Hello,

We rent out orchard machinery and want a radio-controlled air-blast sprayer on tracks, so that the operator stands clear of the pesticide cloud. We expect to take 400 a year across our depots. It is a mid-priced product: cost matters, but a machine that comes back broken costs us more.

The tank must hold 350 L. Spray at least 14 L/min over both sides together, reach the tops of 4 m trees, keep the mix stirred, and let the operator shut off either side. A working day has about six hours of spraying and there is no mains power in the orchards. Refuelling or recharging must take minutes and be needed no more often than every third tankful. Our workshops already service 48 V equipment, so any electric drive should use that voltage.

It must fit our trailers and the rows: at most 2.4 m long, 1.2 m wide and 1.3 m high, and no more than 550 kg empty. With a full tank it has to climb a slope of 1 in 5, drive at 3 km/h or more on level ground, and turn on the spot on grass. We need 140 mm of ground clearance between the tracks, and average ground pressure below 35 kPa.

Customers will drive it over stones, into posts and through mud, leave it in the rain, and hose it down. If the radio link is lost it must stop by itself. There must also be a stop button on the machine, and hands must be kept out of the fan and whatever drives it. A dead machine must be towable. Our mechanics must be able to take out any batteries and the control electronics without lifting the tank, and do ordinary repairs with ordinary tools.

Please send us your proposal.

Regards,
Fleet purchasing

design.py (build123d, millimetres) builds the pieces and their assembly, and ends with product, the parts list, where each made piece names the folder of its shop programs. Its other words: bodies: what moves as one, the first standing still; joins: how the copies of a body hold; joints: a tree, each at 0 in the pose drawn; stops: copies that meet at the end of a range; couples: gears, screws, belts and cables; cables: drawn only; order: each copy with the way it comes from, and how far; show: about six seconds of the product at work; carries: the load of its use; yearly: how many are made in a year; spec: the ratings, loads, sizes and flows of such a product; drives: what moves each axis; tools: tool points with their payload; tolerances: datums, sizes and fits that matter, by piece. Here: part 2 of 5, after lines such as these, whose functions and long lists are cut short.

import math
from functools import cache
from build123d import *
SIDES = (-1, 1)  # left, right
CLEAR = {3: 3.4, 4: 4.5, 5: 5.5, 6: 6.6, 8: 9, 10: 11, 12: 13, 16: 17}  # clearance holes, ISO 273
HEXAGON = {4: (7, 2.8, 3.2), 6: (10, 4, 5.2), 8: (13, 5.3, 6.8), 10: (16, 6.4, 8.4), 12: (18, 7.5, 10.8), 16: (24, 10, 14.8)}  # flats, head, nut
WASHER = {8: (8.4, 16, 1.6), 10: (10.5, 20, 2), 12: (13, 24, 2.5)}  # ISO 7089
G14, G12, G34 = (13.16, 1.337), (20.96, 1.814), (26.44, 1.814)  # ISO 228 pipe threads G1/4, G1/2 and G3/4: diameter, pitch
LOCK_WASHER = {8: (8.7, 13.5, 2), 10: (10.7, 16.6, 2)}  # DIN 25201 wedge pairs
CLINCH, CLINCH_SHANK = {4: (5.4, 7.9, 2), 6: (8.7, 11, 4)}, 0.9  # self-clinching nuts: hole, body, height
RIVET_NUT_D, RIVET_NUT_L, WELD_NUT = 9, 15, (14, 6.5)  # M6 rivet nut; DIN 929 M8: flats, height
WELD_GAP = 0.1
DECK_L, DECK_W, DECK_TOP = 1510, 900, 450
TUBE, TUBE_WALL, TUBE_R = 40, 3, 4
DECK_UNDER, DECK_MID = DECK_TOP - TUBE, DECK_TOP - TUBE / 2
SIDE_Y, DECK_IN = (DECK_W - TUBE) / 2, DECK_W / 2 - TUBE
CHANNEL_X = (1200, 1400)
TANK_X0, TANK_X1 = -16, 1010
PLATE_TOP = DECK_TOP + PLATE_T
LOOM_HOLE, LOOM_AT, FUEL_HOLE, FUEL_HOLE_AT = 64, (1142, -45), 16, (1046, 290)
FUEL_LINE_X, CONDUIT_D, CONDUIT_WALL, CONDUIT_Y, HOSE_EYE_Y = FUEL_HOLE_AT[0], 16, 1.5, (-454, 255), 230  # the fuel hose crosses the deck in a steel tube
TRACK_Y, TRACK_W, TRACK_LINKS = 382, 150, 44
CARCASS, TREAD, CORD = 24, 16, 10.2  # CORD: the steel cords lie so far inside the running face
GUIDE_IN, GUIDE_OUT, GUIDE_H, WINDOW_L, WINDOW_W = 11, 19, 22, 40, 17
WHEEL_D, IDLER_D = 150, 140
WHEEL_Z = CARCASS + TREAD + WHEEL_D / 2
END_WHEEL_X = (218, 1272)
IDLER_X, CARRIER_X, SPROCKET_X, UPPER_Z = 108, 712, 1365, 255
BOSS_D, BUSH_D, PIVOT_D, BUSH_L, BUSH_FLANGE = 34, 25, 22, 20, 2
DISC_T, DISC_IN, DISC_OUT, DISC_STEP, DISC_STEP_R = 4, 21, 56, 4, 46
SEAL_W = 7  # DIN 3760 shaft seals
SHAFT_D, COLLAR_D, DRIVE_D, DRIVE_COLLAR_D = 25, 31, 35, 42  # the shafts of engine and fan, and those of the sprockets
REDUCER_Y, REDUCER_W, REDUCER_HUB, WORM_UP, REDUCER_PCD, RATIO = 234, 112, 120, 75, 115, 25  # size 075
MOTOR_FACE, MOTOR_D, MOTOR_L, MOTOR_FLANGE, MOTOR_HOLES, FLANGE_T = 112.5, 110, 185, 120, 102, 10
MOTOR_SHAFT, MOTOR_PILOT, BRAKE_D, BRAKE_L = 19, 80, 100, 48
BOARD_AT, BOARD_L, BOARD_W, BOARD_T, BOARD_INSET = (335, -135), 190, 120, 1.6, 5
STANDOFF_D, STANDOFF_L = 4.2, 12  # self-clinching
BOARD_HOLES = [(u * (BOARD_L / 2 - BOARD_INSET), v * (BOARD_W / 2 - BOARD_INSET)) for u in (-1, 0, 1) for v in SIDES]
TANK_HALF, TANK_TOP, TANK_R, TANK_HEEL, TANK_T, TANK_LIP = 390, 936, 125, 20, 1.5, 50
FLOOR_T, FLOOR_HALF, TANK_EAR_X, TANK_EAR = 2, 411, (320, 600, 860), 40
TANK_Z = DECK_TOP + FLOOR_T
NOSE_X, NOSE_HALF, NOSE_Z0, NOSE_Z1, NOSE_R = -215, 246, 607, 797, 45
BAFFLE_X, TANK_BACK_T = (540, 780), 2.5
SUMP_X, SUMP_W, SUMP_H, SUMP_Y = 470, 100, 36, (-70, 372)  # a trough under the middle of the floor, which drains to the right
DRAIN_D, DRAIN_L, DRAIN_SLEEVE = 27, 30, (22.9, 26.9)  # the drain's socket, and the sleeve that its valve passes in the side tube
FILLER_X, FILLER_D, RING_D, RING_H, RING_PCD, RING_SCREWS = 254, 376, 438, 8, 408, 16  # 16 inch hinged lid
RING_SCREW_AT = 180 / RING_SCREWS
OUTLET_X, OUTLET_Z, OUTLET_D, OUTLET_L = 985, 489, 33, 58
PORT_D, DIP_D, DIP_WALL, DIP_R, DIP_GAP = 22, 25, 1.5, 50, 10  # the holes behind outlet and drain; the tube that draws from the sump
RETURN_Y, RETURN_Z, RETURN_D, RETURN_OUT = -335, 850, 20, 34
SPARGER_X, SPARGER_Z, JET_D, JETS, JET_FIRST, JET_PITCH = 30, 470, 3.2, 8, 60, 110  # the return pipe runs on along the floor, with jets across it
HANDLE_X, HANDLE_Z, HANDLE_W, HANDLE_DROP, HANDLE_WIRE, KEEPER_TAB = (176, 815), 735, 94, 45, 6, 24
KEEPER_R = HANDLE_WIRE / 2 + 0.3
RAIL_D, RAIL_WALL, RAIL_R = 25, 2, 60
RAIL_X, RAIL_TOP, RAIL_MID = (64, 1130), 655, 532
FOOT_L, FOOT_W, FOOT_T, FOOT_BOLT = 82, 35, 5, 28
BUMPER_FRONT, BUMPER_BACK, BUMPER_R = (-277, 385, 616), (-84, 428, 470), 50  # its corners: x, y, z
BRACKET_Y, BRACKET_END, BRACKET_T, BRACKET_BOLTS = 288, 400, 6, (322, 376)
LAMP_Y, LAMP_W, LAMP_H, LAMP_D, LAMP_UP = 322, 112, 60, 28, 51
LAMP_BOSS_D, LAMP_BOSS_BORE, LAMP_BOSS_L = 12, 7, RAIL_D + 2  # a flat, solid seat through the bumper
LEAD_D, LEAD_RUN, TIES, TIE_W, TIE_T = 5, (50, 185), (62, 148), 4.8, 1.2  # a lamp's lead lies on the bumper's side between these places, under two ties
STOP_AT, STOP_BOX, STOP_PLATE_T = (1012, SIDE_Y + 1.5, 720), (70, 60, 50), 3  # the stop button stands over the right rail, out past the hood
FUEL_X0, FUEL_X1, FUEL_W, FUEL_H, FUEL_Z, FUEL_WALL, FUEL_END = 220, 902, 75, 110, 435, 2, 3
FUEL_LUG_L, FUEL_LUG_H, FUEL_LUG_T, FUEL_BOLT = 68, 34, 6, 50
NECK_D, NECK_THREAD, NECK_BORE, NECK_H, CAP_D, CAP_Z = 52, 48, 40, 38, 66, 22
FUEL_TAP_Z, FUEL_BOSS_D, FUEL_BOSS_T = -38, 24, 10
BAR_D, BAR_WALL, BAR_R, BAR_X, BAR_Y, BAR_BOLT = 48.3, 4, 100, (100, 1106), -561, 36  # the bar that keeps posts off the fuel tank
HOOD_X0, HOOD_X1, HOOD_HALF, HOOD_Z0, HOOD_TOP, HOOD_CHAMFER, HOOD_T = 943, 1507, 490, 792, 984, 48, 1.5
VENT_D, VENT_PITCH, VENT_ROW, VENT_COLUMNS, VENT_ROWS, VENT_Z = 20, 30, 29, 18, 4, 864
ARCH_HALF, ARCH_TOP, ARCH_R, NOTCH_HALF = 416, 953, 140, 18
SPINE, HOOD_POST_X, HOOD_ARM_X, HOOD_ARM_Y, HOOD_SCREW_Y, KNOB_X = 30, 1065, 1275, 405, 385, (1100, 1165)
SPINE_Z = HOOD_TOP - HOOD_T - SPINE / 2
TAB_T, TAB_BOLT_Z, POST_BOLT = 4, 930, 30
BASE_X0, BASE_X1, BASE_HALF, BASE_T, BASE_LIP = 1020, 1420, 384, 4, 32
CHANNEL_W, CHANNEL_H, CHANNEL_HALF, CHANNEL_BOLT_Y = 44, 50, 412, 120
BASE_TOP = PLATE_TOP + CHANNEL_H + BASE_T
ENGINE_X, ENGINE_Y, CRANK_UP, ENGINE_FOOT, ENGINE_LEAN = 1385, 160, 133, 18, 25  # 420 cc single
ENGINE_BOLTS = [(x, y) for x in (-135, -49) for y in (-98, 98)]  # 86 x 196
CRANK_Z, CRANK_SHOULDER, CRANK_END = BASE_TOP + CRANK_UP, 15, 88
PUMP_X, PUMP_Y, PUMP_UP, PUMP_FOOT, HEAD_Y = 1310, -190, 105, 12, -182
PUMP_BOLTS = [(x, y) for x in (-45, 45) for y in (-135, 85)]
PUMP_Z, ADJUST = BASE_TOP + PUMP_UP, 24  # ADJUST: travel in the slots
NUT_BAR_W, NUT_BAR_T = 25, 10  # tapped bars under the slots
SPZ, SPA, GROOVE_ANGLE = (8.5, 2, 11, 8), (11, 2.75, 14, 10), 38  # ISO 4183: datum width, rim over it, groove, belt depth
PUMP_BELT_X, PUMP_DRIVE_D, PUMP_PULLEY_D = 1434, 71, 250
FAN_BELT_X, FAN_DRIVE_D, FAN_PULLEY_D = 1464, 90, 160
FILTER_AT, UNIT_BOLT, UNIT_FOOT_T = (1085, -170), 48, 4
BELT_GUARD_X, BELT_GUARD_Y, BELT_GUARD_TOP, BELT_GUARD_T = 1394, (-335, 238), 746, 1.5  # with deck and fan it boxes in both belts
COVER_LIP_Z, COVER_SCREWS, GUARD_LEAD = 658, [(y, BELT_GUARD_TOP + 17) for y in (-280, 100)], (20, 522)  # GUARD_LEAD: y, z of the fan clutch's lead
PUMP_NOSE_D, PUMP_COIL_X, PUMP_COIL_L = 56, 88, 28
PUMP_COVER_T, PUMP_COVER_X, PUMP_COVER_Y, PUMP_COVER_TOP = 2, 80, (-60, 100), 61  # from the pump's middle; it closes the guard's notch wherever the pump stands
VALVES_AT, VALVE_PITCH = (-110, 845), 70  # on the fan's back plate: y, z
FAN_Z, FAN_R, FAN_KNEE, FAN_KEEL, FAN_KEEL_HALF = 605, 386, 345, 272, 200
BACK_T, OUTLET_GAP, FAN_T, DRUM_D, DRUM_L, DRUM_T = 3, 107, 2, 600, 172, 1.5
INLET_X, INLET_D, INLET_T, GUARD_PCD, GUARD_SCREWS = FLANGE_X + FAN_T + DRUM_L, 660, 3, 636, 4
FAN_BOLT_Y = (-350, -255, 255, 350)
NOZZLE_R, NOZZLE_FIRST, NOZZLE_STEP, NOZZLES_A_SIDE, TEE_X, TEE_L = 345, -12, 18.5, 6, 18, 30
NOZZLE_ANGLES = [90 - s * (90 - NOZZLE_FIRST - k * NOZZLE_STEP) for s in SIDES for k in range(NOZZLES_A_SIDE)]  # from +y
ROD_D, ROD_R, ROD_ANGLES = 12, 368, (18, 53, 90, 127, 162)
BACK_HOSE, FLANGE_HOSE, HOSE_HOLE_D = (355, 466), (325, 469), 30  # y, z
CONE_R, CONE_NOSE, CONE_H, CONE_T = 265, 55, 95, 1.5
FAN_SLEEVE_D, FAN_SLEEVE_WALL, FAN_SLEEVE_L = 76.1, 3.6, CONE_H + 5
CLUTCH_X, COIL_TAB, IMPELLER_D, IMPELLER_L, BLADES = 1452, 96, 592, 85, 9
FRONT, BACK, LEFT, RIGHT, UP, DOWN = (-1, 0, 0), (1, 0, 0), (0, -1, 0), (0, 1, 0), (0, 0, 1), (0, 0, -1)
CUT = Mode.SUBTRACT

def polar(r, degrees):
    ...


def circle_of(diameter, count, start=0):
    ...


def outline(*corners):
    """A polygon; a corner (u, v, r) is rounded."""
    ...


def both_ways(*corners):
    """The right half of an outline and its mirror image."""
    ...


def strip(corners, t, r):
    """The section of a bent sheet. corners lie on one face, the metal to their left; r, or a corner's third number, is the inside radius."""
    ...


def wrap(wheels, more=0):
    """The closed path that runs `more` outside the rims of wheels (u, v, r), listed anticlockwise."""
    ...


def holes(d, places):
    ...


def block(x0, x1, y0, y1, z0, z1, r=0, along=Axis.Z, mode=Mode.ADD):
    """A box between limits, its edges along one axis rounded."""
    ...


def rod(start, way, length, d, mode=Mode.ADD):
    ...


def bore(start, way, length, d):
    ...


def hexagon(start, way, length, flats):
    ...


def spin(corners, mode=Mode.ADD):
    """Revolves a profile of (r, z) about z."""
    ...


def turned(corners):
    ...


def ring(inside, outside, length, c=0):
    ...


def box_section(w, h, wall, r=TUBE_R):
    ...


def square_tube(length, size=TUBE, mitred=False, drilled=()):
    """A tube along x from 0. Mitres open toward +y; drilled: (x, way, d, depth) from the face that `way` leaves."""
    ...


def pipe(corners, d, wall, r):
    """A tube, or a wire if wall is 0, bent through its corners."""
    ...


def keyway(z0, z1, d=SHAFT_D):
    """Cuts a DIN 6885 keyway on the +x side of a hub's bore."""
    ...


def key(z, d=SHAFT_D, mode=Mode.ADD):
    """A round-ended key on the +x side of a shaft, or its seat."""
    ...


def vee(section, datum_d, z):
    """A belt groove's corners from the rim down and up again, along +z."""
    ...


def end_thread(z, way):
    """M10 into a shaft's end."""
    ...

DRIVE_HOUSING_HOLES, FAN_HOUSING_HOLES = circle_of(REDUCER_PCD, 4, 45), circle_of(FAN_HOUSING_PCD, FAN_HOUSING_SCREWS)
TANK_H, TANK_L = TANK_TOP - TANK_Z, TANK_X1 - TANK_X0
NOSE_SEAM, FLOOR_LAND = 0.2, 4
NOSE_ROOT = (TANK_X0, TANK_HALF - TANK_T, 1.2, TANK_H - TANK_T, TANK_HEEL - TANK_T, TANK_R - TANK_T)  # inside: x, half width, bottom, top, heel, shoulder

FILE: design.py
NOSE_TIP = (NOSE_X + TANK_T, NOSE_HALF - TANK_T, NOSE_Z0 - TANK_Z + TANK_T, NOSE_Z1 - TANK_Z - TANK_T, NOSE_R - TANK_T, NOSE_R - TANK_T)


def tank_section(half, z0, z1, heel, shoulder):
    return outline(*both_ways((half, z0, heel), (half, z1, shoulder)))


def make_tank_shell():
    lip = TANK_HALF - TANK_LIP
    heel, shoulder = TANK_HEEL - TANK_T, TANK_R - TANK_T
    with BuildPart() as shell:
        extrude(Plane.YZ.offset(TANK_X0) * strip(both_ways((lip, 0), (TANK_HALF, 0, heel), (TANK_HALF, TANK_H, shoulder)), TANK_T, 0), TANK_L)
        with BuildSketch(Plane((FILLER_X, 0, TANK_H))):
            Circle(FILLER_D / 2)
            with Locations(*circle_of(RING_PCD, RING_SCREWS, RING_SCREW_AT)):
                Circle(3.2 / 2)  # pilots for 4.2 tapping screws
        extrude(amount=-TANK_T, mode=CUT)
        bore((OUTLET_X, -TANK_HALF, OUTLET_Z - TANK_Z), RIGHT, TANK_T, PORT_D)
    return shell.part


def make_tank_nose():
    """Four flats and four conical corners, with a seam underneath."""
    with BuildPart() as room:
        loft([Plane.YZ.offset(x) * tank_section(*rest) for x, *rest in (NOSE_ROOT, NOSE_TIP)], ruled=True)
    skin = Shell([f for f in room.faces() if f.bounding_box().size.X > 1])
    with BuildPart() as nose:
        add(Solid.thicken(skin, TANK_T))
        block(NOSE_X - 5, 0, -NOSE_SEAM / 2, NOSE_SEAM / 2, -5, NOSE_TIP[2] + 5, mode=CUT)
    return nose.part


def make_nose_face():
    with BuildPart() as face:
        extrude(tank_section(NOSE_TIP[1] - WELD_GAP, NOSE_TIP[2] + WELD_GAP, NOSE_TIP[3] - WELD_GAP, *NOSE_TIP[4:]), TANK_T)
    return face.part


def make_tank_floor():
    """Stands out on both sides as the flange, with ears for the deck bolts."""
    with BuildPart() as floor:
        with BuildSketch():
            with Locations(((TANK_X0 + TANK_X1) / 2, 0)):
                RectangleRounded(TANK_L + 2 * FLOOR_LAND, 2 * FLOOR_HALF, 10)
            with Locations(*[(x, 0) for x in TANK_EAR_X]):
                RectangleRounded(TANK_EAR, 2 * (SIDE_Y + 16), 8)
            holes(CLEAR[8], [(x, s * SIDE_Y) for x in TANK_EAR_X for s in SIDES])
            with Locations((SUMP_X, sum(SUMP_Y) / 2)):
                RectangleRounded(SUMP_W - 10, SUMP_Y[1] - SUMP_Y[0] - 8, 10, mode=CUT)
        extrude(amount=FLOOR_T)
    return floor.part


def make_sump():
    half = SUMP_W / 2
    with BuildPart() as trough:
        extrude(Plane.XZ * strip([(-half, 0), (-half, -SUMP_H), (half, -SUMP_H), (half, 0)], TANK_T, TANK_T), SUMP_Y[1] - SUMP_Y[0], dir=RIGHT)
    return trough.part


def sump_end(drilled):
    with BuildPart() as end:
        with BuildSketch():
            add(outline(*both_ways((SUMP_W / 2, -SUMP_H, 2 * TANK_T), (SUMP_W / 2, 0))))
            if drilled:
                holes(PORT_D, [(0, DECK_MID - DECK_TOP)])
        extrude(amount=TANK_T)
    return end.part


def make_sump_end():
    return sump_end(False)


def make_sump_outlet():
    return sump_end(True)


def bulkhead():
    """The inside of the shell, down to the floor between its lips."""
    half, lip = TANK_HALF - TANK_T - WELD_GAP, TANK_HALF - TANK_LIP - WELD_GAP
    return outline(*both_ways((lip, 0), (lip, TANK_T + WELD_GAP), (half, TANK_T + WELD_GAP, TANK_HEEL - TANK_T), (half, TANK_H - TANK_T - WELD_GAP, TANK_R - TANK_T)))


def make_tank_back():
    with BuildPart() as back:
        with BuildSketch():
            add(bulkhead())
            holes(RETURN_D + 2 * WELD_GAP, [(RETURN_Y, RETURN_Z - TANK_Z)])
        extrude(amount=TANK_BACK_T)
    return back.part


def make_baffle():
    """Stops the surge and ties walls and floor; liquid passes below and air above."""
    with BuildPart() as baffle:
        with BuildSketch():
            add(bulkhead())
            holes(130, [(s * 230, 10) for s in SIDES] + [(0, TANK_H)])
            holes(RETURN_D + 2 * WELD_GAP, [(RETURN_Y, SPARGER_Z - TANK_Z)])
            SlotCenterToCenter(2 * (OUTLET_Z - TANK_Z), DIP_D + 2 * WELD_GAP, rotation=90, mode=CUT)
            with Locations(*[(s * 165, TANK_H / 2) for s in SIDES]):
                RectangleRounded(230, 220, 60, mode=CUT)
        extrude(amount=TANK_T)
    return baffle.part


OUTLET_THREAD = 16


def threaded_socket(d, length, pipe_thread, core):
    return [(core / 2, 0), (d / 2, 0), (d / 2, length, 0.5), (pipe_thread[0] / 2, length), (pipe_thread[0] / 2, length - OUTLET_THREAD), (core / 2, length - OUTLET_THREAD)]


OUTLET_PIPE, DRAIN_SOCKET = threaded_socket(OUTLET_D, OUTLET_L, G34, 24.6), threaded_socket(DRAIN_D, DRAIN_L, G12, 19.2)
RETURN_WALL, RETURN_BEND, RETURN_DOWN, RETURN_DROP = 2, 45, -100, SPARGER_Z - RETURN_Z
RETURN_PIPE = [(RETURN_OUT, 0, 0), (RETURN_DOWN, 0, 0), (RETURN_DOWN, 0, RETURN_DROP), (SPARGER_X - TANK_X1, 0, RETURN_DROP)]
JET_HOLES = [(JET_FIRST + k * JET_PITCH - TANK_X1, RETURN_D / 2, RETURN_DROP) for k in range(JETS)]
DIP_TUBE = [(OUTLET_X, TANK_T - TANK_HALF, OUTLET_Z), (OUTLET_X, 0, OUTLET_Z), (SUMP_X, 0, OUTLET_Z), (SUMP_X, 0, DECK_TOP - SUMP_H + DIP_GAP)]
HANDLE = [(8, 0, 0), (HANDLE_W / 2, 0, 0), (HANDLE_W / 2, 0, -HANDLE_DROP), (-HANDLE_W / 2, 0, -HANDLE_DROP), (-HANDLE_W / 2, 0, 0), (-8, 0, 0)]
HANDLE_BEND = 9


def make_outlet_pipe():
    return turned(OUTLET_PIPE)


def make_drain_socket():
    return turned(DRAIN_SOCKET)


def make_return_pipe():
    """What the regulator spills leaves its jets at 5 m/s or more, in all three compartments."""
    with BuildPart() as sparger:
        add(pipe(RETURN_PIPE, RETURN_D, RETURN_WALL, RETURN_BEND))
        for jet in JET_HOLES:
            bore(jet, LEFT, RETURN_D / 2, JET_D)
    return sparger.part


def make_pipe_cap():
    with BuildPart() as cap:
        rod((0, 0, 0), UP, RETURN_WALL, RETURN_D)
    return cap.part


def make_dip_tube():
    return pipe(DIP_TUBE, DIP_D, DIP_WALL, DIP_R)


def make_handle():
    return pipe(HANDLE, HANDLE_WIRE, 0, HANDLE_BEND)


KEEPER_OUT = 5  # the wire's axis from the wall


def make_handle_keeper():
    """A tab on the wall, bent out and round the handle's wire; the origin is the wire's axis, +y is out."""
    wall = -KEEPER_OUT
    with BuildPart() as keeper:
        with BuildSketch(Plane.YZ):
            Circle(KEEPER_R + TANK_T)
            Circle(KEEPER_R, mode=CUT)
            Rectangle(KEEPER_TAB, KEEPER_TAB, align=(Align.MAX, Align.CENTER), mode=CUT)
            add(strip([(wall, KEEPER_TAB), (wall, KEEPER_R), (0, KEEPER_R)], TANK_T, TANK_T))
            add(strip([(0, -KEEPER_R), (wall, -KEEPER_R)], TANK_T, TANK_T))
        extrude(amount=HANDLE_W / 2 - HANDLE_BEND - 1, both=True)
    return keeper.part


# ---------------------------------------------------------------- rails, bumper and fuel tank

RAIL_SPAN, RAIL_Z = RAIL_X[1] - RAIL_X[0], DECK_TOP + FOOT_T
RAIL = [(0, 0, 0), (0, 0, RAIL_TOP - RAIL_Z), (RAIL_SPAN, 0, RAIL_TOP - RAIL_Z), (RAIL_SPAN, 0, 0)]
COPE_END, COPE_D = 7, RAIL_D  # the bar's ends stop so far from the posts' axes
BUMPER_HALF = [(BUMPER_BACK[0], BRACKET_Y + BRACKET_T, BUMPER_BACK[2]), BUMPER_BACK, BUMPER_FRONT]
BUMPER = [*[(x, -y, z) for x, y, z in BUMPER_HALF], *reversed(BUMPER_HALF)]
BUMPER_WAY = (Vector(BUMPER_BACK) - Vector(BUMPER_FRONT)).normalized()
LEAD_OFF = BUMPER_WAY.cross(Vector(0, 2, 1)).normalized() * (RAIL_D + LEAD_D) / 2  # from the tube's axis up and inward to the lamp's lead


def along_bumper(u):
    return Vector(BUMPER_FRONT) + BUMPER_WAY * u


def make_rail():
    return pipe(RAIL, RAIL_D, RAIL_WALL, RAIL_R)


def make_rail_bar():
    with BuildPart() as bar:
        rod((COPE_END, 0, 0), BACK, RAIL_SPAN - 2 * COPE_END, RAIL_D)
        bore((0, 0, 0), BACK, RAIL_SPAN, RAIL_D - 2 * RAIL_WALL)
        for x in (0, RAIL_SPAN):
            bore((x, 0, -RAIL_D), UP, 2 * RAIL_D, COPE_D)
    return bar.part


def make_rail_foot():
    with BuildPart() as foot:
        with BuildSketch():
            RectangleRounded(FOOT_L, FOOT_W, 6)
            holes(CLEAR[8], [(s * FOOT_BOLT, 0) for s in SIDES])
            Circle(6 / 2, mode=CUT)  # vent
        extrude(amount=FOOT_T)
    return foot.part


def make_stop_plate():
    """Stands on the right rail; the origin is the stop button's middle."""
    half, foot, top = UNIT_BOLT + 10, RAIL_TOP + RAIL_D / 2 - STOP_AT[2], STOP_BOX[1] / 2 + 5
    with BuildPart() as plate:
        with BuildSketch():
            add(outline(*both_ways((half, foot), (half, top, 12))))
            holes(CLEAR[6], [(s * UNIT_BOLT, 0) for s in SIDES])
        extrude(amount=STOP_PLATE_T)
    return plate.part


def make_bumper():
    with BuildPart() as bumper:
        add(pipe(BUMPER, RAIL_D, RAIL_WALL, BUMPER_R))
        for s in SIDES:
            bore((BUMPER_FRONT[0], s * LAMP_Y, BUMPER_FRONT[2] - RAIL_D), UP, 2 * RAIL_D, LAMP_BOSS_D + 2 * WELD_GAP)
    return bumper.part


def make_lamp_boss():
    return turned(ring(LAMP_BOSS_BORE, LAMP_BOSS_D, LAMP_BOSS_L))


def make_right_bracket():
    """Its foot is bolted to the deck's front; its arm rises forward to the bumper's end."""
    x, _, z = BUMPER_BACK
    root = -30
    with BuildPart() as bracket:
        extrude(Plane.XY.offset(DECK_UNDER) * strip([(root, BRACKET_Y), (0, BRACKET_Y), (0, BRACKET_END)], BRACKET_T, BRACKET_T), TUBE)
        with BuildSketch(Plane.XZ.offset(-BRACKET_Y)):
            add(outline((root, DECK_UNDER), (root, DECK_TOP), (root - 14, DECK_TOP, 10), (x + 12, z + 19, 12), (x - 70, z + 28, 8), (x - 78, z + 10, 8), (x + 14, DECK_UNDER, 6)))
            holes(6, [(x, z)])  # vent
        extrude(amount=-BRACKET_T)
        for y in BRACKET_BOLTS:
            bore((0, y, DECK_MID), FRONT, BRACKET_T, CLEAR[8])
    return bracket.part


def make_left_bracket():
    with BuildPart() as bracket:
        add(make_right_bracket())
        mirror(about=Plane.XZ, mode=Mode.REPLACE)
    return bracket.part


FUEL_TUBE_L, FUEL_FILL_D = FUEL_X1 - FUEL_X0 - 2 * FUEL_END, 38
NECK_THREAD_L = 14
FUEL_NECK = [(NECK_BORE / 2, 0), (NECK_D / 2, 0), (NECK_D / 2, CAP_Z - 2), (NECK_THREAD / 2 - 1.5, CAP_Z - 2), (NECK_THREAD / 2 - 1.5, NECK_H - NECK_THREAD_L),
             (NECK_THREAD / 2, NECK_H - NECK_THREAD_L), (NECK_THREAD / 2, NECK_H, 1.5), (NECK_BORE / 2, NECK_H)]


def make_fuel_tube():
    with BuildPart() as tube:
        extrude(Plane.YZ * box_section(FUEL_W, FUEL_H, FUEL_WALL), FUEL_TUBE_L)
        bore((FUEL_TUBE_L / 2, 0, FUEL_H / 2), DOWN, FUEL_WALL, FUEL_FILL_D)
    return tube.part


def fuel_end(drilled):
    with BuildPart() as end:
        with BuildSketch():
            RectangleRounded(FUEL_W, FUEL_H, TUBE_R)
            if drilled:
                holes(12, [(0, FUEL_TAP_Z)])
        extrude(amount=FUEL_END)
    return end.part


def make_fuel_front():
    return fuel_end(False)


def make_fuel_back():
    return fuel_end(True)


def make_fuel_boss():
    with BuildPart() as boss:
        with BuildSketch():
            Circle(FUEL_BOSS_D / 2)
            Circle(10 / 2, mode=CUT)  # M10 x 1
        extrude(amount=FUEL_BOSS_T)
    return boss.part


def make_fuel_lug():
    half = FUEL_LUG_H / 2
    with BuildPart() as lug:
        with BuildSketch():
            add(outline((0, -half), (FUEL_LUG_L, -half, 8), (FUEL_LUG_L, half, 8), (0, half)))
            holes(CLEAR[8], [(FUEL_BOLT, 0)])
        extrude(amount=FUEL_LUG_T / 2, both=True)
    return lug.part


def make_fuel_neck():
    return turned(FUEL_NECK)


BAR_SEAT = -DECK_W / 2 - FUEL_LUG_T
FUEL_BAR = [(BAR_X[0], BAR_SEAT, DECK_MID), (BAR_X[0], BAR_Y, DECK_MID), (BAR_X[1], BAR_Y, DECK_MID), (BAR_X[1], BAR_SEAT, DECK_MID)]


def make_fuel_bar():
    """Passes outside the fuel tank, its tap and its hose."""
    return pipe(FUEL_BAR, BAR_D, BAR_WALL, BAR_R)


def make_bar_foot():
    with BuildPart() as foot:
        with BuildSketch():
            RectangleRounded(2 * BAR_BOLT + 26, BAR_D + 10, 8)
            holes(CLEAR[8], [(s * BAR_BOLT, 0) for s in SIDES])
            Circle(6 / 2, mode=CUT)  # vent
        extrude(amount=FUEL_LUG_T)
    return foot.part


# ---------------------------------------------------------------- hood

HOOD_L = HOOD_X1 - HOOD_X0
HOOD_SCREWS, HOOD_KNOBS = [(HOOD_ARM_X, s * HOOD_SCREW_Y) for s in SIDES], [(x, 0) for x in KNOB_X]
SPINE_X0 = HOOD_X0 + 3
SPINE_L, ARM_L, HOOD_POST_L = DECK_L - TAB_T - SPINE_X0, HOOD_ARM_Y - SPINE / 2, SPINE_Z - SPINE / 2 - BASE_TOP - TAB_T
SPINE_HOLES = [(x - SPINE_X0, DOWN, RIVET_NUT_D, TUBE_WALL) for x in KNOB_X]
ARM_HOLES = [(HOOD_SCREW_Y - SPINE / 2, DOWN, RIVET_NUT_D, TUBE_WALL)]


def make_hood():
    with BuildPart() as hood:
        extrude(Plane.YZ.offset(HOOD_X0) * strip(both_ways((HOOD_HALF, HOOD_Z0), (HOOD_HALF, HOOD_TOP - HOOD_CHAMFER), (HOOD_HALF - HOOD_CHAMFER, HOOD_TOP)), HOOD_T, HOOD_T), HOOD_L)
        with BuildSketch(Plane.XZ):
            with Locations((HOOD_X0 + HOOD_L / 2, VENT_Z)), GridLocations(VENT_PITCH, VENT_ROW, VENT_COLUMNS, VENT_ROWS):
                Circle(VENT_D / 2)
        extrude(amount=HOOD_HALF + 1, both=True, mode=CUT)
        for x, y in HOOD_SCREWS + HOOD_KNOBS:
            bore((x, y, HOOD_TOP), DOWN, HOOD_T, CLEAR[6])
    return hood.part


def make_hood_cheek():
    """Half of an end wall: it arches over the tank, and stops short of the spine."""
    half, top = HOOD_HALF - HOOD_T, HOOD_TOP - HOOD_T
    chamfer_ = HOOD_CHAMFER - 0.5
    with BuildPart() as cheek:
        extrude(outline((half, HOOD_Z0), (half, top - chamfer_), (half - chamfer_, top), (NOTCH_HALF, top),
                        (NOTCH_HALF, ARCH_TOP), (ARCH_HALF, ARCH_TOP, ARCH_R), (ARCH_HALF, HOOD_Z0)), HOOD_T / 2, both=True)
    return cheek.part


def make_hood_spine():
    return square_tube(SPINE_L, SPINE, drilled=SPINE_HOLES)


def make_hood_arm():
    return square_tube(ARM_L, SPINE, drilled=ARM_HOLES)


def make_hood_post():
    return square_tube(HOOD_POST_L, SPINE)


def make_post_foot():
    with BuildPart() as foot:
        with BuildSketch():
            RectangleRounded(2 * POST_BOLT + 26, SPINE + 12, 5)
            holes(CLEAR[8], [(s * POST_BOLT, 0) for s in SIDES])
            Circle(6 / 2, mode=CUT)  # vent
        extrude(amount=TAB_T)
    return foot.part


def make_spine_tab():
    with BuildPart() as tab:
        with BuildSketch():
            add(outline(*both_ways((SPINE / 2, TAB_BOLT_Z - SPINE_Z - 15, 6), (SPINE / 2, SPINE / 2, TUBE_R))))
            holes(CLEAR[8], [(0, TAB_BOLT_Z - SPINE_Z)])
        extrude(amount=TAB_T)
    return tab.part


# ---------------------------------------------------------------- engine base and pulley

ENGINE_FEET = [(ENGINE_X + x, ENGINE_Y + y) for x, y in ENGINE_BOLTS]
PUMP_FEET = [(PUMP_X + x, PUMP_Y + y) for x, y in PUMP_BOLTS]
POST_SCREWS = [(HOOD_POST_X + s * POST_BOLT, 0) for s in SIDES]
UNIT_SCREWS = [(FILTER_AT[0] + s * UNIT_BOLT, FILTER_AT[1]) for s in SIDES]


def make_engine_base():
    """A plate with stiffening lips between its channels; engine and pump slide in slots to tension their belts."""
    clear = CHANNEL_W / 2 + 2
    with BuildPart() as base:
        extrude(Plane.YZ.offset(BASE_X0) * strip(both_ways((BASE_HALF, -BASE_LIP), (BASE_HALF, 0)), BASE_T, BASE_T), BASE_X1 - BASE_X0)
        for x in CHANNEL_X:
            for s in SIDES:
                block(x - clear, x + clear, *sorted((s * (BASE_HALF - 3 * BASE_T), s * BASE_HALF)), -BASE_LIP, 0, mode=CUT)
        with BuildSketch():
            for d, feet in ((10, ENGINE_FEET), (8, PUMP_FEET)):
                with Locations(*feet):
                    SlotCenterToCenter(ADJUST, CLEAR[d], rotation=90)
            for d, places in ((CLEAR[8], POST_SCREWS), (CLINCH[6][0], UNIT_SCREWS), (LOOM_HOLE, [LOOM_AT]), (FUEL_HOLE, [FUEL_HOLE_AT])):
                with Locations(*places):
                    Circle(d / 2)
        extrude(amount=-BASE_T, mode=CUT)
    return base.part


def make_base_channel():
    half = CHANNEL_W / 2
    with BuildPart() as channel:
        extrude(Plane.XZ * strip([(-half, 0), (half, 0), (half, CHANNEL_H), (-half, CHANNEL_H)], BASE_T, BASE_T), CHANNEL_HALF, both=True)
        for s in SIDES:
            bore((0, s * CHANNEL_BOLT_Y, 0), UP, BASE_T, CLEAR[8])
    return channel.part


def make_guard_plate():
    """Front and sides of the belts' guard. Pump and engine come down into its notches, and slide in them."""
    (y0, y1), end, low = BELT_GUARD_Y, DECK_L - 2, PLATE_TOP + 2
    with BuildPart() as plate:
        extrude(Plane.XY.offset(low) * strip([(end, y1), (BELT_GUARD_X, y1), (BELT_GUARD_X, y0), (end, y0)], BELT_GUARD_T, BELT_GUARD_T), BELT_GUARD_TOP - low)
        block(BELT_GUARD_X, BASE_X1 + 4, y0, y1, low, BASE_TOP, mode=CUT)
        for y, z, d in ((PUMP_Y, PUMP_Z, PUMP_NOSE_D), (ENGINE_Y, CRANK_Z, JOURNAL)):
            r = d / 2 + 3
            block(BELT_GUARD_X, BELT_GUARD_X + BELT_GUARD_T, y - r - ADJUST / 2, y + r + ADJUST / 2, z - r, BELT_GUARD_TOP + 2 * r, r, Axis.X, CUT)
        bore((BELT_GUARD_X, *GUARD_LEAD), BACK, BELT_GUARD_T, FUEL_HOLE)
    return plate.part


def make_belt_guard():
    """The guard's cover: its lip closes the notches, its flange is screwed to the fan's back."""
    (y0, y1), t = BELT_GUARD_Y, BELT_GUARD_T
    front, back, top = BELT_GUARD_X - 2 * t, DECK_L - t, BELT_GUARD_TOP + t
    with BuildPart() as cover:
        extrude(Plane.XZ.offset(-y0) * strip([(back, top + 26), (back, top), (front, top), (front, COVER_LIP_Z)], t, t), y1 - y0, dir=RIGHT)
        for y, z in COVER_SCREWS:
            bore((back, y, z), BACK, t, CLEAR[6])
    return cover.part


def make_pump_cover():
    """Bolted down with the pump, it moves with it over the guard's notch. Its slot, open below, lies in front of the clutch's coil and the guard's sheet, and lets the coil's lead through."""
    (y0, y1), (bolt_x, bolt_y) = PUMP_COVER_Y, PUMP_BOLTS[-1]
    x, t, low, half = PUMP_COVER_X, PUMP_COVER_T, PUMP_FOOT - PUMP_UP, PUMP_NOSE_D / 2 + 1
    with BuildPart() as cover:
        extrude(Plane.XZ.offset(-y0) * strip([(bolt_x - 11, low), (x, low), (x, PUMP_COVER_TOP)], t, t), y1 - y0, dir=RIGHT)
        block(0, PUMP_HALF + 2, y0 - 1, bolt_y - 17, low - 1, low + 2 * t, mode=CUT)  # so that it comes down past the pump's case
        block(0, x + 1, -half, half, 2 * low, 45, 20, Axis.X, CUT)
        bore((bolt_x, bolt_y, low), UP, t, CLEAR[8])
    return cover.part


def nut_bar(bolts, d):
    """Takes two bolts, so that it can't turn, and the belts are set from above with one spanner."""
    span = bolts[-1][0] - bolts[0][0]
    with BuildPart() as bar:
        with BuildSketch():
            with Locations((span / 2, 0)):
                RectangleRounded(span + NUT_BAR_W, NUT_BAR_W, 4)
            holes(d, [(0, 0), (span, 0)])  # tapped
        extrude(amount=NUT_BAR_T)
    return bar.part


def make_engine_nut_bar():
    return nut_bar(ENGINE_BOLTS, 10)


def make_pump_nut_bar():
    return nut_bar(PUMP_BOLTS, 8)


PULLEY_X = ENGINE_X + CRANK_SHOULDER
PULLEY_L, PULLEY_STEP = CRANK_END - CRANK_SHOULDER + 2, FAN_BELT_X - PULLEY_X - 11
PULLEY_GROOVES = (vee(SPZ, PUMP_DRIVE_D, PUMP_BELT_X - PULLEY_X), vee(SPA, FAN_DRIVE_D, FAN_BELT_X - PULLEY_X))
PULLEY_BLANK = [(SHAFT_D / 2, 0, 0.8), (PULLEY_GROOVES[0][0][0], 0, 1), (PULLEY_GROOVES[0][0][0], PULLEY_STEP), (PULLEY_GROOVES[1][0][0], PULLEY_STEP, 0.5),
                (PULLEY_GROOVES[1][0][0], PULLEY_L, 0.5), (SHAFT_D / 2, PULLEY_L, 0.8)]


def make_engine_pulley():
    with BuildPart() as pulley:
        spin(PULLEY_BLANK)
        for groove in PULLEY_GROOVES:
            spin(groove, CUT)
        keyway(0, PULLEY_L)
    return pulley.part


# ---------------------------------------------------------------- fan housing: plates lie about the fan's axis as (y, z)

FAN_BOLTS = [(y, DECK_MID - FAN_Z) for y in FAN_BOLT_Y]
BACK_HOSES, FLANGE_HOSES = [[(s * y, z - FAN_Z) for s in SIDES] for y, z in (BACK_HOSE, FLANGE_HOSE)]
BACK_NUTS = [*FAN_HOUSING_HOLES, (0, COIL_TAB), *[(y, z - FAN_Z) for y, z in COVER_SCREWS]]
VALVE_SCREWS = [(VALVES_AT[0] + s * (VALVE_PITCH + 4), VALVES_AT[1] + 45 - FAN_Z) for s in SIDES]
FAN_BOTTOM = [(-FAN_R, FAN_KNEE - FAN_Z), (-FAN_KEEL_HALF, FAN_KEEL - FAN_Z), (FAN_KEEL_HALF, FAN_KEEL - FAN_Z), (FAN_R, FAN_KNEE - FAN_Z)]


def fan_outline(hose_holes):
    with BuildSketch() as plate:
        with BuildLine():
            Polyline((-FAN_R, 0), *FAN_BOTTOM, (FAN_R, 0))
            CenterArc((0, 0), FAN_R, 0, 180)
        make_face()
        holes(HOSE_HOLE_D, hose_holes)
    return plate.sketch


def make_fan_back():
    with BuildPart() as plate:
        with BuildSketch():
            add(fan_outline(BACK_HOSES))
            Circle(FAN_SLEEVE_D / 2 - FAN_SLEEVE_WALL, mode=CUT)
            holes(CLINCH[6][0], BACK_NUTS)
            holes(CLEAR[6], VALVE_SCREWS)
            holes(CLEAR[8], [*FAN_BOLTS, (0, TAB_BOLT_Z - FAN_Z)])
        extrude(amount=BACK_T)
    return plate.part


def make_fan_flange():
    with BuildPart() as plate:
        with BuildSketch():
            add(fan_outline(FLANGE_HOSES))
            Circle(DRUM_D / 2, mode=CUT)
            holes(13.5, [polar(NOZZLE_R, a) for a in NOZZLE_ANGLES])
        extrude(amount=FAN_T)
    return plate.part


def make_fan_floor():
    """Keeps the blast off the ground."""
    with BuildPart() as floor:
        extrude(strip(FAN_BOTTOM, FAN_T, FAN_T), OUTLET_GAP)
    return floor.part


def make_fan_rod():
    return turned([(0, 0), (ROD_D / 2, 0), (ROD_D / 2, OUTLET_GAP), (0, OUTLET_GAP)])


DRUM_SEAM = 0.2


def make_fan_drum():
    with BuildPart() as drum:
        spin(ring(DRUM_D, DRUM_D + 2 * DRUM_T, DRUM_L))
        block(-DRUM_SEAM / 2, DRUM_SEAM / 2, -DRUM_D, 0, 0, DRUM_L, mode=CUT)
    return drum.part


def make_inlet_ring():
    with BuildPart() as inlet:
        with BuildSketch():
            Circle(INLET_D / 2)
            Circle(DRUM_D / 2, mode=CUT)
            holes(CLEAR[6], circle_of(GUARD_PCD, GUARD_SCREWS))
        extrude(amount=INLET_T)
    return inlet.part


CONE_HOLE, CONE_BEND = FAN_SLEEVE_D + 2 * WELD_GAP, 12

CONE_LINE = [(CONE_HOLE / 2, 0), (CONE_NOSE, 0), (CONE_R, CONE_H)]  # its inside, from the nose outward


def make_fan_cone():
    """Turns the air outward."""
    with BuildPart() as cone:
        revolve(Plane.XZ * strip(CONE_LINE[::-1], CONE_T, CONE_BEND), Axis.Z)
    return cone.part


def make_fan_sleeve():
    """Welded to back plate and cone, it makes of the two a stiff drum round the bearing housing."""
    return turned(ring(FAN_SLEEVE_D - 2 * FAN_SLEEVE_WALL, FAN_SLEEVE_D, FAN_SLEEVE_L))


def make_relay_board():
    with BuildPart() as board:
        with BuildSketch():
            Rectangle(BOARD_L, BOARD_W)
            holes(3.2, BOARD_HOLES)
        extrude(amount=BOARD_T)
    return board.part


# ---------------------------------------------------------------- standard parts

def hex_body(flats, z0, z1):
    corner = flats / math.sqrt(3)
    with BuildPart() as body:
        hexagon((0, 0, z0), UP, z1 - z0, flats)
        bevel = 0.8 * (corner - flats / 2)
        spin([(0, z0), (flats / 2, z0), (corner + 0.1, z0 + bevel), (corner + 0.1, z1 - bevel), (flats / 2, z1), (0, z1)], Mode.INTERSECT)
    return body.part


def shank(d, length):
    spin([(0, 0), (0, -length), (d / 2, -length, min(0.6, 0.12 * d)), (d / 2, 0)])


@cache
def make_bolt(d, length):  # ISO 4017
    with BuildPart() as bolt:
        add(hex_body(HEXAGON[d][0], 0, HEXAGON[d][1]))
        shank(d, length)
    return bolt.part


@cache
def make_cap_screw(d, length):  # ISO 4762
    head, key = {3: (5.5, 2.5), 4: (7, 3), 6: (10, 5), 8: (13, 6)}[d]
    with BuildPart() as screw:
        spin([(0, 0), (head / 2, 0), (head / 2, d, d / 10), (0, d)])
        shank(d, length)
        with BuildSketch(Plane.XY.offset(d)):
            RegularPolygon(key / 2, 6, major_radius=False)
        extrude(amount=-0.55 * d, mode=CUT)
    return screw.part


@cache
def make_pan_screw(d, length, head, high):  # ISO 7045, ISO 7380 and tapping screws
    with BuildPart() as screw:
        spin([(0, 0), (head / 2, 0), (head / 2, 0.35 * high), (head / 4, high), (0, high)])
        shank(d, length)
        bore((0, 0, high), DOWN, high / 2, 0.5 * d)
    return screw.part


@cache
def make_nut(d, kind="plain"):  # ISO 4032; "lock": ISO 10511; "dome": DIN 1587
    flats, _, high = HEXAGON[d]
    with BuildPart() as nut:
        add(hex_body(flats, 0, 0.8 * d if kind == "dome" else high))
        if kind == "lock":
            top = high + max(1.8, 0.3 * d)
            spin([(0, high), (0.47 * flats, high), (0.4 * flats, top), (0, top)])
        if kind == "dome":
            r = 0.475 * flats
            revolve(Plane.XZ * outline((0, 0.8 * d), (r, 0.8 * d), (r, 2 * d, r - 0.5), (0, 2 * d)), Axis.Z)
        bore((0, 0, 0), UP, 1.2 * d if kind == "dome" else 2 * d, d)
    return nut.part


@cache
def make_washer(d):
    return turned(ring(*WASHER[d]))


@cache
def make_lock_washer(d):
    return turned(ring(*LOCK_WASHER[d]))


@cache
def make_clinch_nut(d):
    hole, body, high = CLINCH[d]
    return turned([(d / 2, -CLINCH_SHANK), (hole / 2, -CLINCH_SHANK), (hole / 2, 0), (body / 2, 0), (body / 2, high), (d / 2, high)])


def make_weld_nut():
    with BuildPart() as nut:
        hexagon((0, 0, 0), UP, WELD_NUT[1], WELD_NUT[0])
        bore((0, 0, 0), UP, WELD_NUT[1], 8)
    return nut.part


def make_rivet_nut():  # its flush head and its bulge behind the wall are left off
    return turned(ring(6, RIVET_NUT_D, -RIVET_NUT_L))


@cache
def make_inner_ring(bearing):
    inside, outside, width = bearing[0] / 2, bearing[3] / 2, bearing[2]
    return turned([(inside, 0, 0.8), (outside, 0), (outside, width), (inside, width, 0.8)])


@cache
def make_outer_ring(bearing):
    inside, outside, width = bearing[3] / 2 + 0.1, bearing[1] / 2, bearing[2]
    return turned([(inside, 0.3), (outside - 3, 0.3), (outside - 3, 0), (outside, 0, 0.8), (outside, width, 0.8), (outside - 3, width), (outside - 3, width - 0.3), (inside, width - 0.3)])


def make_key(d):  # DIN 6885 A
    with BuildPart() as piece:
        key(0, d)
    return piece.part


def make_pivot_bush():
    r = BUSH_D / 2
    return turned([(PIVOT_D / 2, -BUSH_L), (r, -BUSH_L, 0.5), (r, 0), (BOSS_D / 2 - 1, 0), (BOSS_D / 2 - 1, BUSH_FLANGE), (PIVOT_D / 2, BUSH_FLANGE)])


def make_shaft_seal(shaft, bearing):
    lip, outside = shaft / 2, bearing[1] / 2
    return turned([(lip, 0), (outside, 0), (outside, SEAL_W), (lip, SEAL_W), (lip, SEAL_W - 1), (lip + 2, SEAL_W / 2), (lip, 1)])


GLAND_THREAD, STUD_L = 10, 120


@cache
def make_gland(d):
    with BuildPart() as gland:
        spin([(0, -GLAND_THREAD), (d / 2, -GLAND_THREAD), (d / 2, 0), (d / 2 + 1.5, 0), (d / 2 + 1.5, 22, 3), (0, 22)])
        hexagon((0, 0, 0), UP, 4, d + 4)
        bore((0, 0, -GLAND_THREAD), UP, 40, d - 7)
    return gland.part


@cache
def make_gland_nut(d):
    with BuildPart() as nut:
        hexagon((0, 0, 0), UP, 5, d + 5)
        bore((0, 0, 0), UP, 5, d)
    return nut.part


@cache
def make_grommet(hole, t):
    """It lines a hole in a plate whose top is z = 0."""
    r, lip = hole / 2, 2
    return turned([(r - 3, lip, 1), (r - 3, -t - lip, 1), (r + 1, -t - lip), (r + 1, -t), (r, -t), (r, 0), (r + 3, 0), (r + 3, lip, 1)])


def make_conduit_bush():
    bore_r = CONDUIT_D / 2 - CONDUIT_WALL
    return turned([(bore_r - 1.5, -8), (bore_r, -8, 0.5), (bore_r, 0), (CONDUIT_D / 2, 0), (CONDUIT_D / 2, 2), (bore_r - 1.5, 2, 1)])


def make_cable_tie():
    """Round the bumper's tube and a lead, with its head beside the lead."""
    held = [(0, 0, RAIL_D / 2), ((RAIL_D + LEAD_D) / 2, 0, LEAD_D / 2)]
    with BuildPart() as tie:
        extrude(Face(wrap(held, TIE_T), [wrap(held)]), TIE_W / 2, dir=UP, both=True)
        block(RAIL_D / 2 + LEAD_D + TIE_T / 2, RAIL_D / 2 + LEAD_D + 6, -3.5, 3.5, -4, 4, 1)
    return tie.part


def make_carrier_stud():
    return turned([(0, 0), (6, 0, 0.6), (6, -STUD_L, 0.6), (0, -STUD_L)])


def make_stud(d, length):  # self-clinching; its flush head is left off
    return turned([(0, 0), (d / 2, 0), (d / 2, length, 0.1 * d), (0, length)])


def make_breather():
    """A membrane vent, M16 x 1.5."""
    with BuildPart() as vent:
        spin([(0, -GLAND_THREAD), (8, -GLAND_THREAD), (8, 0), (9.5, 0), (9.5, 9, 1.5), (0, 9)])
        hexagon((0, 0, 0), UP, 4, 20)
        bore((0, 0, -GLAND_THREAD), UP, GLAND_THREAD + 6, 9)
    return vent.part


def make_standoff():
    return turned(ring(3, STANDOFF_D, STANDOFF_L))


# ---------------------------------------------------------------- bought units: track and drive

TRACK_WHEELS = [(END_WHEEL_X[0], WHEEL_Z, WHEEL_D / 2), (END_WHEEL_X[1], WHEEL_Z, WHEEL_D / 2), (SPROCKET_X, UPPER_Z, IDLER_D / 2), (IDLER_X, UPPER_Z, IDLER_D / 2)]


def make_track():
    """Lies in x, y, with its width along z. Each link has a window for a tooth, two guide teeth, and a tread bar on each side."""
    half, edge = TRACK_W / 2, 14
    cords = wrap(TRACK_WHEELS, CORD)
    first = cords.param_at_point((SPROCKET_X + IDLER_D / 2 + CORD, UPPER_Z, 0))

    def link(k):  # x along the track, z outward
        point = cords.position_at(u := (first + k / TRACK_LINKS) % 1)
        out = cords.tangent_at(u).cross(Vector(UP))
        out = out if out.dot(point - cords.bounding_box().center()) > 0 else -out
        return Plane(point, x_dir=out.cross(Vector(DOWN)), z_dir=out).location

    def lug(y0, y1, base, top, z0, z1, slant=(0, 0)):
        foot = [(-base / 2, y0, z0), (base / 2, y0, z0), (base / 2, y1, z0), (-base / 2, y1, z0)]
        head = [(-top / 2, y0 + slant[0], z1), (top / 2, y0 + slant[0], z1), (top / 2, y1 - slant[1], z1), (-top / 2, y1 - slant[1], z1)]
        return Solid.make_loft([Wire.make_polygon(foot), Wire.make_polygon(head)], ruled=True)

    bars = [lug(*sorted((s * 12, s * (half - 0.5))), 62, 34, 8, CARCASS + TREAD - CORD, (10, 3)[::-s]) for s in SIDES]
    guides = [lug(*sorted((s * GUIDE_IN, s * GUIDE_OUT)), 26, 12, 4 - CORD, -CORD - GUIDE_H) for s in SIDES]
    window = lug(-WINDOW_W / 2, WINDOW_W / 2, WINDOW_L - 4, WINDOW_L + 8, -CORD - 6, CARCASS)
    with BuildPart() as track:
        extrude(Face(wrap(TRACK_WHEELS, CARCASS), [wrap(TRACK_WHEELS, CARCASS - edge)]), half, dir=UP, both=True)
        extrude(Face(wrap(TRACK_WHEELS, CARCASS - edge), [wrap(TRACK_WHEELS)]), DISC_OUT + 4, dir=UP, both=True)
        add([link(k + 0.25 * s) * bar for k in range(TRACK_LINKS) for s, bar in zip(SIDES, bars)] + [link(k + 0.5) * guide for k in range(TRACK_LINKS) for guide in guides])
        add([link(k) * window for k in range(TRACK_LINKS)], mode=CUT)
    return track.part


MOTOR_BOLTS = [(s * MOTOR_HOLES / 2, t * MOTOR_HOLES / 2) for s in SIDES for t in SIDES]
WORM_D, WORM_L, WORM_WHEEL_D, WORM_HUB_D, MOTOR_SHAFT_L, BOLT_DEPTH = 38, 184, 111, 50, 40, 18
CASE_HALF, CASE_TOP = 86, 119  # the reducer's case, from its output
MOTOR_BOX = (12, 72, 26)  # terminal box: from and to along the frame, half width
REDUCER_HOLES = [(u, s * REDUCER_W / 2, v, s) for u, v in DRIVE_HOUSING_HOLES for s in SIDES]


def make_reducer_case():
    """Its origin is the middle of the output; the worm lies above, along x."""
    half = REDUCER_W / 2
    with BuildPart() as case:
        block(-CASE_HALF, CASE_HALF, -half + 6, half - 6, -CASE_HALF, CASE_TOP - 4, 12, Axis.Y)
        rod((0, -half, 0), RIGHT, REDUCER_W, REDUCER_PCD + 24)
        for x in range(-64, 65, 16):
            block(x - 2, x + 2, -half + 2, half - 2, WORM_UP, CASE_TOP)
        rod((-MOTOR_FACE, 0, WORM_UP), BACK, 40, MOTOR_PILOT + 8)
        block(-MOTOR_FACE, -MOTOR_FACE + 14, -MOTOR_FLANGE / 2, MOTOR_FLANGE / 2, WORM_UP - MOTOR_FLANGE / 2, WORM_UP + MOTOR_FLANGE / 2, 9, Axis.X)
        bore((0, -half, 0), RIGHT, REDUCER_W, WORM_HUB_D + 0.1)
        bore((0, -16, 0), RIGHT, 32, WORM_WHEEL_D + 4)
        bore((-MOTOR_FACE, 0, WORM_UP), BACK, WORM_L, WORM_D + 0.1)
        bore((-MOTOR_FACE, 0, WORM_UP), BACK, 4, MOTOR_PILOT)
        bore((WORM_L - MOTOR_FACE - 8.1, 0, WORM_UP), BACK, 12.2, WORM_D + 12.2)
        for x, y, z, s in REDUCER_HOLES:
            bore((x, y, z), (0, -s, 0), BOLT_DEPTH, 8)
        for y, z in MOTOR_BOLTS:
            bore((-MOTOR_FACE, y, WORM_UP + z), BACK, 14, 8)
    return case.part


def make_worm_wheel():
    half = REDUCER_HUB / 2
    side = [(DRIVE_D / 2, half, 0.8), (WORM_HUB_D / 2, half, 1), (WORM_HUB_D / 2, 14), (WORM_WHEEL_D / 2, 14)]
    with BuildPart() as wheel:
        spin([*[(r, -z, *c) for r, z, *c in side], *side[::-1]])
        keyway(-half, half, DRIVE_D)
    return wheel.part


def make_worm():
    """Along z from the motor's face."""
    with BuildPart() as worm:
        spin([(MOTOR_SHAFT / 2, 5), (WORM_D / 2, 5), (WORM_D / 2, WORM_L - 8), (WORM_D / 2 + 6, WORM_L - 8), (WORM_D / 2 + 6, WORM_L + 4), (0, WORM_L + 4),
              (0, MOTOR_SHAFT_L + 2), (MOTOR_SHAFT / 2, MOTOR_SHAFT_L + 2)])
        block(0, 12.3, -3, 3, 5, MOTOR_SHAFT_L + 2, mode=CUT)
    return worm.part


def make_motor_stator():
    """Frame and windings; the shaft points along +z from its face."""
    half, end = MOTOR_FLANGE / 2, -MOTOR_L
    with BuildPart() as stator:
        block(-half, half, -half, half, -FLANGE_T, 0, 9)
        spin([(0, 3), (MOTOR_PILOT / 2, 3), (MOTOR_PILOT / 2, 0), (MOTOR_D / 2, 0), (MOTOR_D / 2, end, 4), (0, end)])
        add([Rot(Z=a + b) * Solid.make_box(8, 3, MOTOR_L - 40, Plane((MOTOR_D / 2 - 4, -1.5, end + 10))) for a in (0, 180, 270) for b in (-24, -12, 0, 12, 24)])
        block(-MOTOR_BOX[2], MOTOR_BOX[2], MOTOR_D / 2 - 6, MOTOR_D / 2 + 22, end + MOTOR_BOX[0], end + MOTOR_BOX[1], 5, Axis.Y)
        bore((0, 0, 3), DOWN, MOTOR_L + 3, 20.1)
        bore((0, 0, -20), DOWN, MOTOR_L - 40, 61)
        for x, y in MOTOR_BOLTS:
            bore((x, y, 0), DOWN, FLANGE_T, CLEAR[8])
    return stator.part


def make_motor_rotor():
    with BuildPart() as rotor:
        spin([(0, MOTOR_SHAFT_L), (MOTOR_SHAFT / 2, MOTOR_SHAFT_L, 1), (MOTOR_SHAFT / 2, 3), (10, 3), (10, -20.2), (30, -20.2),
              (30, 20.2 - MOTOR_L), (10, 20.2 - MOTOR_L), (10, -MOTOR_L - 30), (0, -MOTOR_L - 30)])
        block(0, 12, -3, 3, 8, MOTOR_SHAFT_L - 4)
    return rotor.part


def make_motor_brake():
    """Its T-handle screws the brake off, so that a dead machine can be towed."""
    end = -MOTOR_L - BRAKE_L
    with BuildPart() as brake:
        spin([(10.3, -MOTOR_L), (10.3, -MOTOR_L - 32), (0, -MOTOR_L - 32), (0, end), (BRAKE_D / 2, end, 5), (BRAKE_D / 2, -MOTOR_L)])
        rod((0, 0, end), DOWN, 20, 12)
        rod((-28, 0, end - 14), BACK, 56, 7)
    return brake.part


# ---------------------------------------------------------------- bought units: engine, pump, fan. The engine's origin is the crankshaft at the drive face

CASE_L, COWL_L, GENERATOR_L, GENERATOR_D, JOURNAL = 170, 75, 85, 236, 30
COWL_X, GENERATOR_X = -CASE_L - COWL_L, -CASE_L - COWL_L - GENERATOR_L
STARTER, STARTER_D, COWL_D = (-92, 92), 66, 254
TAIL_X, TAIL_Y, TAIL_TOP, TAIL_KNEE = -50, 285, 240, 145  # the tail pipe clears the hood wherever the engine stands in its slots
TAIL_TIP_L, TAIL_TIP_ANGLE = 30, 30  # under the hood's edge its tip turns out, and blows past the cylinder head


def leaning(x0, x1, r0, r1, half, r=10):
    """A block along the cylinder's axis."""
    box = Solid.make_box(x1 - x0, r1 - r0, 2 * half, Plane((x0, r0, -half)))
    add(Rot(X=ENGINE_LEAN) * box.fillet(r, box.edges().filter_by(Axis.Y)))


def make_engine_block():
    with BuildPart() as engine:
        rod((-CASE_L, 0, 0), BACK, CASE_L - 12, 206)
        rod((-12, 0, 0), BACK, 12, 150)
        block(-CASE_L + 8, -14, -85, 85, -CRANK_UP, -40, 14, Axis.X)
        block(-155, -29, -114, 114, -CRANK_UP, ENGINE_FOOT - CRANK_UP, 14)
        leaning(-135, -35, 60, 240, 50)
        for r in range(112, 232, 14):
            leaning(-152, -18, r, r + 4, 66, 16)
        leaning(-140, -30, 240, 280, 52, 22)
        rod((-CASE_L, *STARTER), BACK, 125, STARTER_D)
        for x, y in ENGINE_BOLTS:
            bore((x, y, -CRANK_UP), UP, ENGINE_FOOT, CLEAR[10])
        bore((0, 0, 0), FRONT, CASE_L, JOURNAL + 0.1)
        bore((-40, 0, 0), FRONT, 90, 130)
    return engine.part


def make_engine_cowl():
    """Blower housing, with the air cleaner on the carburettor."""
    with BuildPart() as cowl:
        rod((COWL_X, 0, 0), BACK, COWL_L, COWL_D)
        leaning(COWL_X + 10, -CASE_L, 40, 235, 66, 18)
        block(-232, -182, 170, 225, 120, 185, 8)
        block(-275, -158, 120, 268, 185, 282, 22)
        rod((-216, 194, 282), UP, 12, 36)
        bore((COWL_X, 0, 0), BACK, COWL_L, JOURNAL + 1)
    return cowl.part


def make_muffler():
    drop, out = polar(TAIL_TIP_L, TAIL_TIP_ANGLE)
    tail = [(250, TAIL_TOP), (TAIL_Y, TAIL_TOP), (TAIL_Y, TAIL_KNEE), (TAIL_Y + out, TAIL_KNEE - drop)]
    with BuildPart() as muffler:
        block(-140, -5, 30, 262, 188, 290, 22, Axis.Y)
        rod((-85, 243, 150), UP, 40, 34)
        add(pipe([(TAIL_X, y, z) for y, z in tail], 28, 1.5, 32))
        for y in range(55, 240, 26):
            block(-115, -30, y, y + 9, 287, 290, 4, mode=CUT)
        add(make_engine_block(), mode=CUT)
    return muffler.part


def make_generator_stator():
    with BuildPart() as stator:
        rod((GENERATOR_X, 0, 0), BACK, GENERATOR_L, GENERATOR_D)
        bore((GENERATOR_X + 10, 0, 0), BACK, GENERATOR_L, 151)
        for y, z in circle_of(100, 8):
            bore((GENERATOR_X, y, z), BACK, 10, 24)
    return stator.part


def make_generator_rotor():
    with BuildPart() as rotor:
        rod((GENERATOR_X + 14, 0, 0), BACK, GENERATOR_L - 18, 150)
        bore((GENERATOR_X + 14, 0, 0), BACK, GENERATOR_L, JOURNAL)
    return rotor.part


CRANK_KEY = CRANK_END - 26


def make_crankshaft():
    """Along z from the drive face."""
    with BuildPart() as crank:
        spin([(0, GENERATOR_X + 14), (JOURNAL / 2, GENERATOR_X + 14), (JOURNAL / 2, -129.8), (60, -129.8), (60, -40.2), (JOURNAL / 2, -40.2),
              (JOURNAL / 2, CRANK_SHOULDER), (SHAFT_D / 2 - 0.015, CRANK_SHOULDER), (SHAFT_D / 2 - 0.015, CRANK_END, 1), (0, CRANK_END)])
        end_thread(CRANK_END, -1)
        key(CRANK_KEY, mode=CUT)
    return crank.part


PUMP_HALF, HEAD_HALF, HEAD_TOP = 62, 82, 72
PLUNGER_X = (-42, 0, 42)
CHAMBER_X, GAUGE_X, REGULATOR_X, COCK_X, COCK_Z = 18, 78, -58, 138, 36
INLET_AT, INLET_WAY = (152, -236, -40), (-17, 0, 6)


def make_pump_case():
    """Its origin is the middle of the crank."""
    with BuildPart() as case:
        rod((-PUMP_HALF, 0, 0), BACK, 2 * PUMP_HALF, 132)
        block(-PUMP_HALF, PUMP_HALF, -105, 0, -45, 45, 10, Axis.X)
        block(-30, 30, -110, 55, -PUMP_UP, -30, 8)
        block(-PUMP_HALF, PUMP_HALF, -150, 100, -PUMP_UP, PUMP_FOOT - PUMP_UP, 12)
        rod((PUMP_HALF, 0, 0), BACK, 36, PUMP_NOSE_D)
        rod((0, 0, 60), UP, 24, 30)
        for x in PLUNGER_X:
            rod((x, -100, 0), LEFT, -HEAD_Y - 132, 30)
        for x, y in PUMP_BOLTS:
            bore((x, y, -PUMP_UP), UP, PUMP_FOOT, CLEAR[8])
        bore((-50, 0, 0), BACK, 160, 22.1)
        bore((-48, 0, 0), BACK, 96, 70)
    return case.part


def make_pump_crank():
    """With its clutch's armature and spoked pulley, drawn engaged; along z from the pump's middle."""
    z = PUMP_BELT_X - PUMP_X
    groove = vee(SPZ, PUMP_PULLEY_D, z)
    rim = groove[0][0]
    with BuildPart() as crank:
        spin([(0, -49.5), (11, -49.5), (11, z - 22), (26, z - 22), (26, z - 4), (rim - 18, z - 4), (rim - 18, z - 8), (rim, z - 8), *groove,
              (rim, z + 8), (rim - 18, z + 8), (rim - 18, z + 4), (0, z + 4)])
        for x, y in circle_of(140, 5):
            bore((x, y, z - 4), UP, 8, 62)
        for throw, x in zip(circle_of(20, 3), PLUNGER_X):
            rod((*throw, 0.85 * x - 11), UP, 22, 44)
    return crank.part


def make_pump_clutch():
    """The clutch's coil, fast on the pump's nose."""
    return turned([(PUMP_NOSE_D / 2, 0), (COIL_R, 0, 2), (COIL_R, PUMP_COIL_L), (PUMP_NOSE_D / 2, PUMP_COIL_L)])


def make_pump_head():
    """Brass valve head with its manifold, inlet elbow, regulator body and outlet cock."""
    with BuildPart() as head:
        block(-HEAD_HALF, HEAD_HALF, HEAD_Y - 32, HEAD_Y + 32, -42, 14, 16, Axis.X)
        rod((-HEAD_HALF, HEAD_Y, COCK_Z + 8), BACK, 2 * HEAD_HALF + 14, 34)
        for x in PLUNGER_X:
            rod((x, HEAD_Y, 10), UP, 26, 36)
            hexagon((x, HEAD_Y - 30, -12), LEFT, 8, 27)
        for x, flats in ((CHAMBER_X, 40), (GAUGE_X, 17), (REGULATOR_X, 34)):
            hexagon((x, HEAD_Y, HEAD_TOP - 20), UP, 20, flats)
        rod((HEAD_HALF, HEAD_Y, COCK_Z), BACK, COCK_X - HEAD_HALF, 16)
        hexagon((HEAD_HALF + 20, HEAD_Y, COCK_Z), BACK, 26, 22)
        rod((REGULATOR_X, HEAD_Y, COCK_Z + 8), FRONT, 55, 20)
        inlet, way = Vector(INLET_AT), Vector(INLET_WAY).normalized()
        add(pipe([(HEAD_HALF - 5, HEAD_Y - 8, -22), (HEAD_HALF + 98, HEAD_Y - 8, -58), inlet + way * -28, inlet], 28, 0, 17))
    return head.part


def make_air_chamber():
    with BuildPart() as chamber:
        revolve(Plane.XZ * outline((0, 0), (29, 0, 3), (29, 150, 24), (0, 150)), Axis.Z)
    return chamber.part


def make_regulator():
    return turned([(0, 0), (12, 0), (12, 22), (8, 26), (8, 78), (17, 78), (17, 96, 3), (0, 96)])
